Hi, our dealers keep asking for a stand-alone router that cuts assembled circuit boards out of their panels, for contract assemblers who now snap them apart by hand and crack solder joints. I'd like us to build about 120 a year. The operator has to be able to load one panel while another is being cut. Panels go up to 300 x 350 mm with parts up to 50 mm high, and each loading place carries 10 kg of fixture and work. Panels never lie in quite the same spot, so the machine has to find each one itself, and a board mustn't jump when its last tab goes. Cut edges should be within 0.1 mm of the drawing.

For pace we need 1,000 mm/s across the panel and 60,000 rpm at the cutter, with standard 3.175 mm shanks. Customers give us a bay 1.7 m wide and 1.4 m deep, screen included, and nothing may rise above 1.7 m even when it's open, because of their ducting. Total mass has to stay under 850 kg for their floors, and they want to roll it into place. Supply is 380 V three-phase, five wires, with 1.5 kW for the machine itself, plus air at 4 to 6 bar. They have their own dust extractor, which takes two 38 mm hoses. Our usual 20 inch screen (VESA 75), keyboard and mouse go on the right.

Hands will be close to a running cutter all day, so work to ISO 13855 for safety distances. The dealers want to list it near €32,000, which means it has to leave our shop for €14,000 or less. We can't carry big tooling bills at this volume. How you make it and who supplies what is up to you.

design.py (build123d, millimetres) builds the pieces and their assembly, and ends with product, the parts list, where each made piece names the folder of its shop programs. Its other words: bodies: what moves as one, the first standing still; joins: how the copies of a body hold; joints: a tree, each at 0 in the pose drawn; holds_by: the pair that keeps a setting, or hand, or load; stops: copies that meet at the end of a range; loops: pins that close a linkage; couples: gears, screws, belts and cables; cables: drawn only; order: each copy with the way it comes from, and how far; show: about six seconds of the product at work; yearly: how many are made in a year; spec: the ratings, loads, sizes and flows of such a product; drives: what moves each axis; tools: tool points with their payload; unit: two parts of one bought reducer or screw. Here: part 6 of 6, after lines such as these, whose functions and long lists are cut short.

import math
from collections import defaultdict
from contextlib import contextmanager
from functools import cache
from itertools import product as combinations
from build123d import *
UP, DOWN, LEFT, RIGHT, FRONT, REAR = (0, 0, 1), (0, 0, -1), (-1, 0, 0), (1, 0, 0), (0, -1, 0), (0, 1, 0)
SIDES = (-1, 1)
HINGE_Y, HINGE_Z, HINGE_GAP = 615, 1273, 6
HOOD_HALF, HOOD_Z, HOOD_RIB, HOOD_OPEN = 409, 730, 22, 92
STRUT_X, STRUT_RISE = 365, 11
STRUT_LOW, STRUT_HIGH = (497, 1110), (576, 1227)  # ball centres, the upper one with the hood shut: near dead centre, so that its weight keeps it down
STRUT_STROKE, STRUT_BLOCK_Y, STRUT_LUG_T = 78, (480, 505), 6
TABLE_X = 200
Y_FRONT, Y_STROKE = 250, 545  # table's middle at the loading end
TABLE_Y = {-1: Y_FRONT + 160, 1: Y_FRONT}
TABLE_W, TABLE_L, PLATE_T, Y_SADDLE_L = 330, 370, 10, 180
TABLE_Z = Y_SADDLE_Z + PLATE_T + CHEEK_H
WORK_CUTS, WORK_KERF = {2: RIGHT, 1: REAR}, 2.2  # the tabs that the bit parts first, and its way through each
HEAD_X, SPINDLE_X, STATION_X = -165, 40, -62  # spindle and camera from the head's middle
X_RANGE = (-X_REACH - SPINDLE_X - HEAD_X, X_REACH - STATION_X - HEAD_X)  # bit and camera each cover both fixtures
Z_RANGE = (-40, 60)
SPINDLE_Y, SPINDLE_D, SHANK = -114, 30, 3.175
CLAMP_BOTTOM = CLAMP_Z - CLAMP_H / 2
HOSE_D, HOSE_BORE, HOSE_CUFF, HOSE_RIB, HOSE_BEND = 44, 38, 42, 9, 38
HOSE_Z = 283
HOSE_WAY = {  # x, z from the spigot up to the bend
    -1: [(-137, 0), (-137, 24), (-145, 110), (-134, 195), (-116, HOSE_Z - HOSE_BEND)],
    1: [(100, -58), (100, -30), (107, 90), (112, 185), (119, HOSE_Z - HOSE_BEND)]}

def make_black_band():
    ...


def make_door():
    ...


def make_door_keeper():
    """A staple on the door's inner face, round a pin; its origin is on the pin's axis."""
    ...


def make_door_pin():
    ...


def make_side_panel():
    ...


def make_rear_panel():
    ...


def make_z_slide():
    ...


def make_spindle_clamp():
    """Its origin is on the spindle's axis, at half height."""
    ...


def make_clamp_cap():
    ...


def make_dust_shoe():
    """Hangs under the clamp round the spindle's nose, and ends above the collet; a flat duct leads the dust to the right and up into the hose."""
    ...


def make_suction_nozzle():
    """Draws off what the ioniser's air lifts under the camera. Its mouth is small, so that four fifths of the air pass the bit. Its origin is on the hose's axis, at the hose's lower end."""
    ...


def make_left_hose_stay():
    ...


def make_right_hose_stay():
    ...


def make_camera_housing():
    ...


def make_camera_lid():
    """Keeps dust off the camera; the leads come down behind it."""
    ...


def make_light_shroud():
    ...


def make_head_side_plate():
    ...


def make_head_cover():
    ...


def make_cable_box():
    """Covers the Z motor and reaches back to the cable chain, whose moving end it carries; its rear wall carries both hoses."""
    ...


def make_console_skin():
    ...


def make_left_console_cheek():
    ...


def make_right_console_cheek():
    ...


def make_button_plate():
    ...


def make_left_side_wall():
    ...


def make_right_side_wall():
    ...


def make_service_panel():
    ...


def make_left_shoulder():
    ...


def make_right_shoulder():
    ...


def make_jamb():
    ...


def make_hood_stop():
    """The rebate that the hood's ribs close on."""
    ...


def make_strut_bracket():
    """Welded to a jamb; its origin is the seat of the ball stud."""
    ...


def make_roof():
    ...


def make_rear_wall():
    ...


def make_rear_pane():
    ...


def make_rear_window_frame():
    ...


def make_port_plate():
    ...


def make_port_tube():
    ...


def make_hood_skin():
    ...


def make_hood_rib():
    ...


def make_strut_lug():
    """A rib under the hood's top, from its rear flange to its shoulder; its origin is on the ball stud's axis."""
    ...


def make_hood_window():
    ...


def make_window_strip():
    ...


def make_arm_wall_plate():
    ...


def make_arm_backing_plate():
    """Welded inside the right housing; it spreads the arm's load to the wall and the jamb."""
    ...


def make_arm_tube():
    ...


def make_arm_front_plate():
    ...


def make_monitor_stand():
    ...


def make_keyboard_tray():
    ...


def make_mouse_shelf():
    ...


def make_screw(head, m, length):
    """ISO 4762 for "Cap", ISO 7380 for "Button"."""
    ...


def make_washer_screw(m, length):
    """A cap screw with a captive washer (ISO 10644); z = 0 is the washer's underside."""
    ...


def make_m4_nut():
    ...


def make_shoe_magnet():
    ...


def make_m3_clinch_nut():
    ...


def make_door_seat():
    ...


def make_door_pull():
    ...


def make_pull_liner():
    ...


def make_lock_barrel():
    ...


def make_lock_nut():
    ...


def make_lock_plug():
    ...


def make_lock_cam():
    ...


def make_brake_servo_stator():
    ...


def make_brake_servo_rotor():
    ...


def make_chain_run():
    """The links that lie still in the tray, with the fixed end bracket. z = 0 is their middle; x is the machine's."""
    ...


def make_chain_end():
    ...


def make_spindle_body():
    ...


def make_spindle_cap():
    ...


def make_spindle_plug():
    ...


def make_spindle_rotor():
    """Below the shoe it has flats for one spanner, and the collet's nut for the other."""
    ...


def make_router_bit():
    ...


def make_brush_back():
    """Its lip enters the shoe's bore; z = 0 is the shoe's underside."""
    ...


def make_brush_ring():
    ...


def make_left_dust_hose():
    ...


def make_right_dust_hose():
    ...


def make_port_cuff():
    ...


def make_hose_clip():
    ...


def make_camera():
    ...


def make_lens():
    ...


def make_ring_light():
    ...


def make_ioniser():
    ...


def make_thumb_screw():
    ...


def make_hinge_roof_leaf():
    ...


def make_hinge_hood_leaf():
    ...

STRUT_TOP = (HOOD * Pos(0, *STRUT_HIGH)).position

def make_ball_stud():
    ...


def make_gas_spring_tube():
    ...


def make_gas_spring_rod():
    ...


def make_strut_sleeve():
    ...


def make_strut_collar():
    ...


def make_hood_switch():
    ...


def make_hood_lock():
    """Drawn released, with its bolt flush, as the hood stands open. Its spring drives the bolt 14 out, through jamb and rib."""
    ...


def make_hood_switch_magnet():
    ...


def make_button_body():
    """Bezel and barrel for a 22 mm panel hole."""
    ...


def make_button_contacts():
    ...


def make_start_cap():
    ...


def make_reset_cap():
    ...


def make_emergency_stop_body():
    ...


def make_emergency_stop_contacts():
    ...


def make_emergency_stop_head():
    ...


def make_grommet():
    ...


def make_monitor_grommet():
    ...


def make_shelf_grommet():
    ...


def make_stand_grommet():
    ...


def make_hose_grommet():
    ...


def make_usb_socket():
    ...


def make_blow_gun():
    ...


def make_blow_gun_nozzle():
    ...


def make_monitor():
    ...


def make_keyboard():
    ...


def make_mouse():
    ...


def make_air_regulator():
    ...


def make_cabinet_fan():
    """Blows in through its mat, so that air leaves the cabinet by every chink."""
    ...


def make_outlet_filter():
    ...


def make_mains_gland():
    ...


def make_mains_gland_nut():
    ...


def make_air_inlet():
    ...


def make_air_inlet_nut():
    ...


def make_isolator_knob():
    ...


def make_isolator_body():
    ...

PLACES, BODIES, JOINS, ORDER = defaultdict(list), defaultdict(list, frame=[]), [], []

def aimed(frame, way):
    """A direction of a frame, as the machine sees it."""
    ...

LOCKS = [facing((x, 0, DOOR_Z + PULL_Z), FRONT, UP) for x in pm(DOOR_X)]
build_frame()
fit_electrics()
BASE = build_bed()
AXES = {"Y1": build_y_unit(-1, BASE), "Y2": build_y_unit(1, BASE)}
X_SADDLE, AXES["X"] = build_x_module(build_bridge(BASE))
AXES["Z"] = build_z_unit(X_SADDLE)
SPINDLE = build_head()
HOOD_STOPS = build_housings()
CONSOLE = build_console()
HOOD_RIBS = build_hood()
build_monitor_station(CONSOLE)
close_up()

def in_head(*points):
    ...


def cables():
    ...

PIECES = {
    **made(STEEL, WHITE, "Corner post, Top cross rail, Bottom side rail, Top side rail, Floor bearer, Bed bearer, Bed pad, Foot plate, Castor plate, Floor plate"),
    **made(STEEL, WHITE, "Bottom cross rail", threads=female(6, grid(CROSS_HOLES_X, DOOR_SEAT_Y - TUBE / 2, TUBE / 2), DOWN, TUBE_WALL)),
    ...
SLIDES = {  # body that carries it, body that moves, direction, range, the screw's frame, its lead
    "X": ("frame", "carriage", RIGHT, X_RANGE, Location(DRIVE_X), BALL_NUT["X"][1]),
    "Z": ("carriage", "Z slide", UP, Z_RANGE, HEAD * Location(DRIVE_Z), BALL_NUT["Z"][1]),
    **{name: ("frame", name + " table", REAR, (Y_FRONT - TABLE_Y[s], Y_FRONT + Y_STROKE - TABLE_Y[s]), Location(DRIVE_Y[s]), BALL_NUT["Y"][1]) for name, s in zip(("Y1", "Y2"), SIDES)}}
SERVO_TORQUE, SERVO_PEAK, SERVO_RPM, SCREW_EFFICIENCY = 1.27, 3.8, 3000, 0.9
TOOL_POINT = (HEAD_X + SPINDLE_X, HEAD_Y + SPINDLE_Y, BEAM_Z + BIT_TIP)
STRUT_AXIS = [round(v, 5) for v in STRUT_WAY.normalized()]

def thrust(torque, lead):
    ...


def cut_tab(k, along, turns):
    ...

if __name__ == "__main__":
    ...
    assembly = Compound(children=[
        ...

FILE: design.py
        *[at * make_brake_servo_stator() for at in PLACES["Brake servo stator"]],  # Brake servo stator
        *[at * make_brake_servo_rotor() for at in PLACES["Brake servo rotor"]],  # Brake servo rotor
        *[at * make_z_slide() for at in PLACES["Z slide"]],  # Z slide
        *[at * make_spindle_clamp() for at in PLACES["Spindle clamp"]],  # Spindle clamp
        *[at * make_light_shroud() for at in PLACES["Light shroud"]],  # Light shroud
        *[at * make_left_hose_stay() for at in PLACES["Left hose stay"]],  # Left hose stay
        *[at * make_right_hose_stay() for at in PLACES["Right hose stay"]],  # Right hose stay
        *[at * make_spindle_body() for at in PLACES["Spindle body"]],  # Spindle body
        *[at * make_spindle_rotor() for at in PLACES["Spindle rotor"]],  # Spindle rotor
        *[at * make_spindle_cap() for at in PLACES["Spindle cap"]],  # Spindle cap
        *[at * make_spindle_plug() for at in PLACES["Spindle plug"]],  # Spindle plug
        *[at * make_clamp_cap() for at in PLACES["Clamp cap"]],  # Clamp cap
        *[at * make_dust_shoe() for at in PLACES["Dust shoe"]],  # Dust shoe
        *[at * make_shoe_magnet() for at in PLACES["Shoe magnet"]],  # Shoe magnet
        *[at * make_router_bit() for at in PLACES["Router bit"]],  # Router bit
        *[at * make_brush_back() for at in PLACES["Brush back"]],  # Brush back
        *[at * make_brush_ring() for at in PLACES["Brush ring"]],  # Brush ring
        *[at * make_camera_housing() for at in PLACES["Camera housing"]],  # Camera housing
        *[at * make_m3_clinch_nut() for at in PLACES["M3 clinch nut"]],  # M3 clinch nut
        *[at * make_camera_lid() for at in PLACES["Camera lid"]],  # Camera lid
        *[at * make_camera() for at in PLACES["Camera"]],  # Camera
        *[at * make_lens() for at in PLACES["Lens"]],  # Lens
        *[at * make_ring_light() for at in PLACES["Ring light"]],  # Ring light
        *[at * make_ioniser() for at in PLACES["Ioniser"]],  # Ioniser
        *[at * make_suction_nozzle() for at in PLACES["Suction nozzle"]],  # Suction nozzle
        *[at * make_thumb_screw() for at in PLACES["Thumb screw"]],  # Thumb screw
        *[at * make_left_dust_hose() for at in PLACES["Left dust hose"]],  # Left dust hose
        *[at * make_hose_clip() for at in PLACES["Hose clip"]],  # Hose clip
        *[at * make_right_dust_hose() for at in PLACES["Right dust hose"]],  # Right dust hose
        *[at * make_head_side_plate() for at in PLACES["Head side plate"]],  # Head side plate
        *[at * make_cable_box() for at in PLACES["Cable box"]],  # Cable box
        *[at * make_hose_grommet() for at in PLACES["Hose grommet"]],  # Hose grommet
        *[at * make_head_cover() for at in PLACES["Head cover"]],  # Head cover
        *[at * make_chain_run() for at in PLACES["Chain run"]],  # Chain run
        *[at * make_chain_end() for at in PLACES["Chain end"]],  # Chain end
        *[at * make_left_side_wall() for at in PLACES["Left side wall"]],  # Left side wall
        *[at * make_left_shoulder() for at in PLACES["Left shoulder"]],  # Left shoulder
        *[at * make_jamb() for at in PLACES["Jamb"]],  # Jamb
        *[at * make_hood_stop() for at in PLACES["Hood stop"]],  # Hood stop
        *[at * make_strut_bracket() for at in PLACES["Strut bracket"]],  # Strut bracket
        *[at * make_grommet() for at in PLACES["Grommet"]],  # Grommet
        *[at * make_hood_lock() for at in PLACES["Hood lock"]],  # Hood lock
        *[at * make_isolator_knob() for at in PLACES["Isolator knob"]],  # Isolator knob
        *[at * make_isolator_body() for at in PLACES["Isolator body"]],  # Isolator body
        *[at * make_right_side_wall() for at in PLACES["Right side wall"]],  # Right side wall
        *[at * make_right_shoulder() for at in PLACES["Right shoulder"]],  # Right shoulder
        *[at * make_arm_backing_plate() for at in PLACES["Arm backing plate"]],  # Arm backing plate
        *[at * make_monitor_grommet() for at in PLACES["Monitor grommet"]],  # Monitor grommet
        *[at * make_usb_socket() for at in PLACES["USB socket"]],  # USB socket
        *[at * make_hood_switch() for at in PLACES["Hood switch"]],  # Hood switch
        *[at * make_air_regulator() for at in PLACES["Air regulator"]],  # Air regulator
        *[at * make_air_inlet() for at in PLACES["Air inlet"]],  # Air inlet
        *[at * make_air_inlet_nut() for at in PLACES["Air inlet nut"]],  # Air inlet nut
        *[at * make_roof() for at in PLACES["Roof"]],  # Roof
        *[at * make_black_band() for at in PLACES["Black band"]],  # Black band
        *[at * make_console_skin() for at in PLACES["Console skin"]],  # Console skin
        *[at * make_left_console_cheek() for at in PLACES["Left console cheek"]],  # Left console cheek
        *[at * make_right_console_cheek() for at in PLACES["Right console cheek"]],  # Right console cheek
        *[at * make_button_plate() for at in PLACES["Button plate"]],  # Button plate
        *[at * make_button_body() for at in PLACES["Button body"]],  # Button body
        *[at * make_start_cap() for at in PLACES["Start cap"]],  # Start cap
        *[at * make_button_contacts() for at in PLACES["Button contacts"]],  # Button contacts
        *[at * make_reset_cap() for at in PLACES["Reset cap"]],  # Reset cap
        *[at * make_emergency_stop_body() for at in PLACES["Emergency stop body"]],  # Emergency stop body
        *[at * make_emergency_stop_head() for at in PLACES["Emergency stop head"]],  # Emergency stop head
        *[at * make_emergency_stop_contacts() for at in PLACES["Emergency stop contacts"]],  # Emergency stop contacts
        *[at * make_hood_skin() for at in PLACES["Hood skin"]],  # Hood skin
        *[at * make_hood_rib() for at in PLACES["Hood rib"]],  # Hood rib
        *[at * make_strut_lug() for at in PLACES["Strut lug"]],  # Strut lug
        *[at * make_hood_window() for at in PLACES["Hood window"]],  # Hood window
        *[at * make_window_strip() for at in PLACES["Window strip"]],  # Window strip
        *[at * make_hood_switch_magnet() for at in PLACES["Hood switch magnet"]],  # Hood switch magnet
        *[at * make_hinge_roof_leaf() for at in PLACES["Hinge roof leaf"]],  # Hinge roof leaf

        *[at * make_hinge_hood_leaf() for at in PLACES["Hinge hood leaf"]],  # Hinge hood leaf
        *[at * make_m4_nut() for at in PLACES["M4 nut"]],  # M4 nut
        *[at * make_ball_stud() for at in PLACES["Ball stud"]],  # Ball stud
        *[at * make_gas_spring_tube() for at in PLACES["Gas spring tube"]],  # Gas spring tube
        *[at * make_gas_spring_rod() for at in PLACES["Gas spring rod"]],  # Gas spring rod
        *[at * make_strut_sleeve() for at in PLACES["Strut sleeve"]],  # Strut sleeve
        *[at * make_strut_collar() for at in PLACES["Strut collar"]],  # Strut collar
        *[at * make_arm_wall_plate() for at in PLACES["Arm wall plate"]],  # Arm wall plate
        *[at * make_arm_tube() for at in PLACES["Arm tube"]],  # Arm tube
        *[at * make_arm_front_plate() for at in PLACES["Arm front plate"]],  # Arm front plate
        *[at * make_monitor_stand() for at in PLACES["Monitor stand"]],  # Monitor stand
        *[at * make_stand_grommet() for at in PLACES["Stand grommet"]],  # Stand grommet
        *[at * make_keyboard_tray() for at in PLACES["Keyboard tray"]],  # Keyboard tray
        *[at * make_mouse_shelf() for at in PLACES["Mouse shelf"]],  # Mouse shelf
        *[at * make_shelf_grommet() for at in PLACES["Shelf grommet"]],  # Shelf grommet
        *[at * make_monitor() for at in PLACES["Monitor"]],  # Monitor
        *[at * make_keyboard() for at in PLACES["Keyboard"]],  # Keyboard
        *[at * make_mouse() for at in PLACES["Mouse"]],  # Mouse
        *[at * make_blow_gun() for at in PLACES["Blow gun"]],  # Blow gun
        *[at * make_blow_gun_nozzle() for at in PLACES["Blow gun nozzle"]],  # Blow gun nozzle
        *[at * make_door_seat() for at in PLACES["Door seat"]],  # Door seat
        *[at * make_door_pin() for at in PLACES["Door pin"]],  # Door pin
        *[at * make_door() for at in PLACES["Door"]],  # Door
        *[at * make_door_keeper() for at in PLACES["Door keeper"]],  # Door keeper
        *[at * make_door_pull() for at in PLACES["Door pull"]],  # Door pull
        *[at * make_pull_liner() for at in PLACES["Pull liner"]],  # Pull liner
        *[at * make_lock_barrel() for at in PLACES["Lock barrel"]],  # Lock barrel
        *[at * make_lock_plug() for at in PLACES["Lock plug"]],  # Lock plug
        *[at * make_lock_nut() for at in PLACES["Lock nut"]],  # Lock nut
        *[at * make_lock_cam() for at in PLACES["Lock cam"]],  # Lock cam
        *[at * make_rear_wall() for at in PLACES["Rear wall"]],  # Rear wall
        *[at * make_rear_pane() for at in PLACES["Rear pane"]],  # Rear pane
        *[at * make_rear_window_frame() for at in PLACES["Rear window frame"]],  # Rear window frame
        *[at * make_port_plate() for at in PLACES["Port plate"]],  # Port plate
        *[at * make_port_tube() for at in PLACES["Port tube"]],  # Port tube
        *[at * make_port_cuff() for at in PLACES["Port cuff"]],  # Port cuff
        *[at * make_rear_panel() for at in PLACES["Rear panel"]],  # Rear panel
        *[at * make_mains_gland() for at in PLACES["Mains gland"]],  # Mains gland
        *[at * make_mains_gland_nut() for at in PLACES["Mains gland nut"]],  # Mains gland nut
        *[at * make_side_panel() for at in PLACES["Side panel"]],  # Side panel
        *[at * make_outlet_filter() for at in PLACES["Outlet filter"]],  # Outlet filter
        *[at * make_service_panel() for at in PLACES["Service panel"]],  # Service panel
        *[at * make_cabinet_fan() for at in PLACES["Cabinet fan"]],  # Cabinet fan
        *[at * make_screw("Button", 3, 6) for at in PLACES["Button screw M3x6, locking patch"]],  # Button screw M3x6, locking patch
        *[at * make_screw("Button", 4, 6) for at in PLACES["Button screw M4x6, locking patch"]],  # Button screw M4x6, locking patch
        *[at * make_screw("Button", 4, 8) for at in PLACES["Button screw M4x8, locking patch"]],  # Button screw M4x8, locking patch
        *[at * make_screw("Button", 4, 10) for at in PLACES["Button screw M4x10, locking patch"]],  # Button screw M4x10, locking patch
        *[at * make_screw("Button", 4, 12) for at in PLACES["Button screw M4x12, locking patch"]],  # Button screw M4x12, locking patch
        *[at * make_screw("Button", 4, 16) for at in PLACES["Button screw M4x16, locking patch"]],  # Button screw M4x16, locking patch
        *[at * make_screw("Button", 5, 10) for at in PLACES["Button screw M5x10, locking patch"]],  # Button screw M5x10, locking patch
        *[at * make_screw("Button", 5, 12) for at in PLACES["Button screw M5x12, locking patch"]],  # Button screw M5x12, locking patch
        *[at * make_screw("Button", 5, 20) for at in PLACES["Button screw M5x20, locking patch"]],  # Button screw M5x20, locking patch
        *[at * make_screw("Button", 6, 10) for at in PLACES["Button screw M6x10, locking patch"]],  # Button screw M6x10, locking patch
        *[at * make_screw("Button", 6, 12) for at in PLACES["Button screw M6x12, locking patch"]],  # Button screw M6x12, locking patch
        *[at * make_screw("Cap", 3, 8) for at in PLACES["Cap screw M3x8"]],  # Cap screw M3x8
        *[at * make_screw("Cap", 3, 8) for at in PLACES["Cap screw M3x8, locking patch"]],  # Cap screw M3x8, locking patch
        *[at * make_screw("Cap", 3, 10) for at in PLACES["Cap screw M3x10"]],  # Cap screw M3x10
        *[at * make_screw("Cap", 3, 10) for at in PLACES["Cap screw M3x10, locking patch"]],  # Cap screw M3x10, locking patch
        *[at * make_screw("Cap", 3, 16) for at in PLACES["Cap screw M3x16"]],  # Cap screw M3x16
        *[at * make_screw("Cap", 3, 25) for at in PLACES["Cap screw M3x25, locking patch"]],  # Cap screw M3x25, locking patch
        *[at * make_screw("Cap", 4, 10) for at in PLACES["Cap screw M4x10, locking patch"]],  # Cap screw M4x10, locking patch
        *[at * make_screw("Cap", 4, 12) for at in PLACES["Cap screw M4x12, locking patch"]],  # Cap screw M4x12, locking patch
        *[at * make_screw("Cap", 4, 14) for at in PLACES["Cap screw M4x14"]],  # Cap screw M4x14
        *[at * make_screw("Cap", 4, 14) for at in PLACES["Cap screw M4x14, locking patch"]],  # Cap screw M4x14, locking patch
        *[at * make_screw("Cap", 4, 16) for at in PLACES["Cap screw M4x16"]],  # Cap screw M4x16
        *[at * make_screw("Cap", 4, 16) for at in PLACES["Cap screw M4x16, locking patch"]],  # Cap screw M4x16, locking patch
        *[at * make_screw("Cap", 4, 20) for at in PLACES["Cap screw M4x20"]],  # Cap screw M4x20
        *[at * make_screw("Cap", 4, 20) for at in PLACES["Cap screw M4x20, locking patch"]],  # Cap screw M4x20, locking patch
        *[at * make_screw("Cap", 4, 25) for at in PLACES["Cap screw M4x25, locking patch"]],  # Cap screw M4x25, locking patch
        *[at * make_screw("Cap", 5, 12) for at in PLACES["Cap screw M5x12, locking patch"]],  # Cap screw M5x12, locking patch
        *[at * make_screw("Cap", 5, 16) for at in PLACES["Cap screw M5x16"]],  # Cap screw M5x16
        *[at * make_screw("Cap", 5, 16) for at in PLACES["Cap screw M5x16, locking patch"]],  # Cap screw M5x16, locking patch
        *[at * make_screw("Cap", 5, 20) for at in PLACES["Cap screw M5x20"]],  # Cap screw M5x20
        *[at * make_screw("Cap", 5, 20) for at in PLACES["Cap screw M5x20, locking patch"]],  # Cap screw M5x20, locking patch
        *[at * make_screw("Cap", 5, 40) for at in PLACES["Cap screw M5x40, locking patch"]],  # Cap screw M5x40, locking patch
        *[at * make_screw("Cap", 5, 50) for at in PLACES["Cap screw M5x50"]],  # Cap screw M5x50
        *[at * make_screw("Cap", 8, 14) for at in PLACES["Cap screw M8x14"]],  # Cap screw M8x14
        *[at * make_screw("Cap", 8, 20) for at in PLACES["Cap screw M8x20"]],  # Cap screw M8x20
        *[at * make_screw("Cap", 10, 30) for at in PLACES["Cap screw M10x30"]],  # Cap screw M10x30
        *[at * make_washer_screw(4, 8) for at in PLACES["Washer screw M4x8"]],  # Washer screw M4x8
        *[at * make_washer_screw(6, 12) for at in PLACES["Washer screw M6x12"]],  # Washer screw M6x12
    ])

# Supply rails
#   380 V, three phases, 16 A: gland, isolator, main breaker. Neutral and earth go on to the terminal row.
#   Extractor, outside the machine, 3.7 kW, 7.5 A: motor breaker set to that current, contactor, second gland.
#   Earth: terminal row, then the electrical plate through its rail, and a wire each to the studs on frame, console, both housings, roof, chain tray, cable box, both doors and all three panels.
#     Straps go on from the roof to the hood, and from the cable box to the head cover.
#   220 V drive rail, spread over the three phases: mains filter, two safety contactors in series, then four servo drives (2.8 A, peak 9 A) and the spindle inverter (400 W).
#   220 V control rail, 6 A: control breaker, then the PC, the monitor, the 24 V supply and the logic of drives and inverter, so that no stop loses an axis's position.
#   24 V, 10 A: terminal row, with a 2 A fuse each for safety relay and light curtains, I/O board, light controller and cabinet fan.
#   Each 220 V lead takes its neutral and earth from the terminal row, and these short cores are left out
# Loads and signals
#   Y1, Y2, X and Z motors: servo drives 1 to 4, each by a 7 mm power cable and a 6 mm encoder cable; a 5 mm command cable joins each drive to the motion card.
#   Z brake: I/O board output 1, through an output of the safety relay, in the Z motor's power cable. Extractor contactor: output 2. Air valve: output 3. Ioniser: output 4, along its air tube.
#   Spindle: inverter, 7 mm cable, with a 4 mm air tube. Camera: PC, USB. Ring light: light controller. All of these pass through the chain.
#   Twelve home and limit switches, two start buttons, the relay's state and the spindle alarm: the I/O board's sixteen inputs, and on to the motion card by a 7 mm cable.
#     The spindle alarm also comes when a cut draws no load, which is a broken bit.
# Stop circuit
#   Two stop buttons, the hood switch, the hood's two bolts and four light curtains: two channels each into the safety relay. It has drives and inverter brake, the spindle in 0.2 s,
#     and after 0.3 s takes their torque off, closes the Z brake and drops both contactors. Their mirror contacts must be shut before either reset button arms it again.
#   Springs lock the hood's bolts. The relay draws them back only after a stop, by a delay longer than the longest coast without braking.
#     A reset with the hood shut lets them go, and nothing runs until both report that they are out.
#   A hand in the curtain over a well takes that table's torque off at once, and its drive brakes it dynamically. From then on the curtain behind it, in the slot under the hood, stops the machine.
#     That side's start button has a second contact on the relay. Pressed with the well clear, it gives the table its torque again, and the slot's curtain lets it pass.
product = {
    "name": "Twin-table PCB depaneling router, Cartesian robot",
    "yearly": 120,
    "pieces": PIECES,
    "bodies": dict(BODIES),
    "joins": JOINS,
    "joints": [
        *[{"name": name, "type": "slide", "on": on, "moves": moves, "at": list(frame.position), "axis": way, "range": span} for name, (on, moves, way, span, frame, _) in SLIDES.items()],
        *[{"name": name + " screw", "type": "hinge", "on": on, "moves": name + " screw", "at": list(frame.position), "axis": aimed(frame, UP)} for name, (on, _, _, _, frame, _) in SLIDES.items()],
        {"name": "spindle", "type": "hinge", "on": "Z slide", "moves": "spindle", "at": TOOL_POINT, "axis": DOWN},
        {"name": "hood", "type": "hinge", "on": "frame", "moves": "hood", "at": (0, HINGE_Y, HINGE_Z), "axis": RIGHT, "range": (0, HOOD_OPEN), "holds_by": ["Gas spring tube-1", "Gas spring rod-1"]},
        *[{"name": f"{hand} strut", "type": "hinge", "on": "frame", "moves": f"{hand} strut tube", "at": (s * STRUT_X, *STRUT_LOW), "axis": RIGHT} for s, hand in zip(SIDES, ("left", "right"))],
        *[{"name": f"{hand} strut stroke", "type": "slide", "on": f"{hand} strut tube", "moves": f"{hand} strut rod", "at": (s * STRUT_X, *STRUT_LOW), "axis": STRUT_AXIS, "range": (-STRUT_STROKE, 0)}
          for s, hand in zip(SIDES, ("left", "right"))],
        *[{"name": f"lock {k + 1}", "type": "hinge", "on": "frame", "moves": f"lock {k + 1}", "at": list(lock.position), "axis": FRONT, "holds_by": [f"Lock plug-{k + 1}", f"Lock barrel-{k + 1}"]} for k, lock in enumerate(LOCKS)]],
    "loops": [{"between": [f"{hand} strut rod", "hood"], "at": (s * STRUT_X, STRUT_TOP.Y, STRUT_TOP.Z), "axis": RIGHT} for s, hand in zip(SIDES, ("left", "right"))],
    "stops": [{"joint": "hood", "at": HOOD_OPEN, "between": [HOOD_RIBS[0], HOOD_STOPS[0]]}, {"joint": "hood", "at": 0, "between": ["Gas spring rod-1", "Gas spring tube-1"]}],
    "couples": [{"follows": name + " screw", "drive": name, "ratio": 360 / SLIDES[name][5], "between": axis["unit"], "unit": True} for name, axis in AXES.items()],
    "drives": [
        *[{"joint": name, "by": axis["motor"], "rated": thrust(SERVO_TORQUE, SLIDES[name][5]), "peak": thrust(SERVO_PEAK, SLIDES[name][5]), "speed": SERVO_RPM / 60 * SLIDES[name][5], "brake": name == "Z"}
          for name, axis in AXES.items()],
        {"joint": "spindle", "by": SPINDLE, "rated": 0.06, "peak": 0.09, "speed": 60000 * 6}],
    "tools": [{"on": "Router bit-1", "at": TOOL_POINT, "payload_kg": 0},
              *[{"on": f"Grid fixture-{k + 1}", "at": (s * TABLE_X, TABLE_Y[s], TABLE_Z + 2 * PLATE_T), "payload_kg": 10} for k, s in enumerate(SIDES)]],
    "cables": cables(),
    "order": ORDER,
    "show": [
        {"move": {"hood": HOOD_OPEN, "Z": Z_RANGE[1]}, "seconds": 1},
        {"move": {"X": X_RANGE[1] - 200, "Y2": Y_STROKE - 100, "Y1": SLIDES["Y1"][3][0]}, "seconds": 0.8},
        *[move for n, (k, along) in enumerate(WORK_CUTS.items()) for move in cut_tab(k, along, 2 + 6 * n)],
        {"move": {"X": X_RANGE[0] + 100, "Z": Z_RANGE[1], "Y2": 0, "Y1": SLIDES["Y1"][3][1] - 100}, "seconds": 1},
        {"move": {"hood": 0, "X": 0, "Y1": 0, "Z": 0}, "seconds": 1}],
    "spec": {"grams": 756000, "size": [None, 1220, None], "volts": 380, "watts": 1500, "mates": [["Monitor stand-1", "VESA 75"]],
             "flows": [{"of": "air", "bar": 0.2, "in": in_head(mouth)[0], "out": in_head((HOSE_WAY[s][-1][0], SPINDLE_Y + HOSE_BEND + 18, HOSE_Z))[0], "bore": 10}  # suction, 0.2 bar below the room
                       for s, mouth in ((-1, (HOSE_WAY[-1][0][0], SPINDLE_Y, -40)), (1, (SPINDLE_X + 28, SPINDLE_Y, CLAMP_BOTTOM - 9)))]},
}
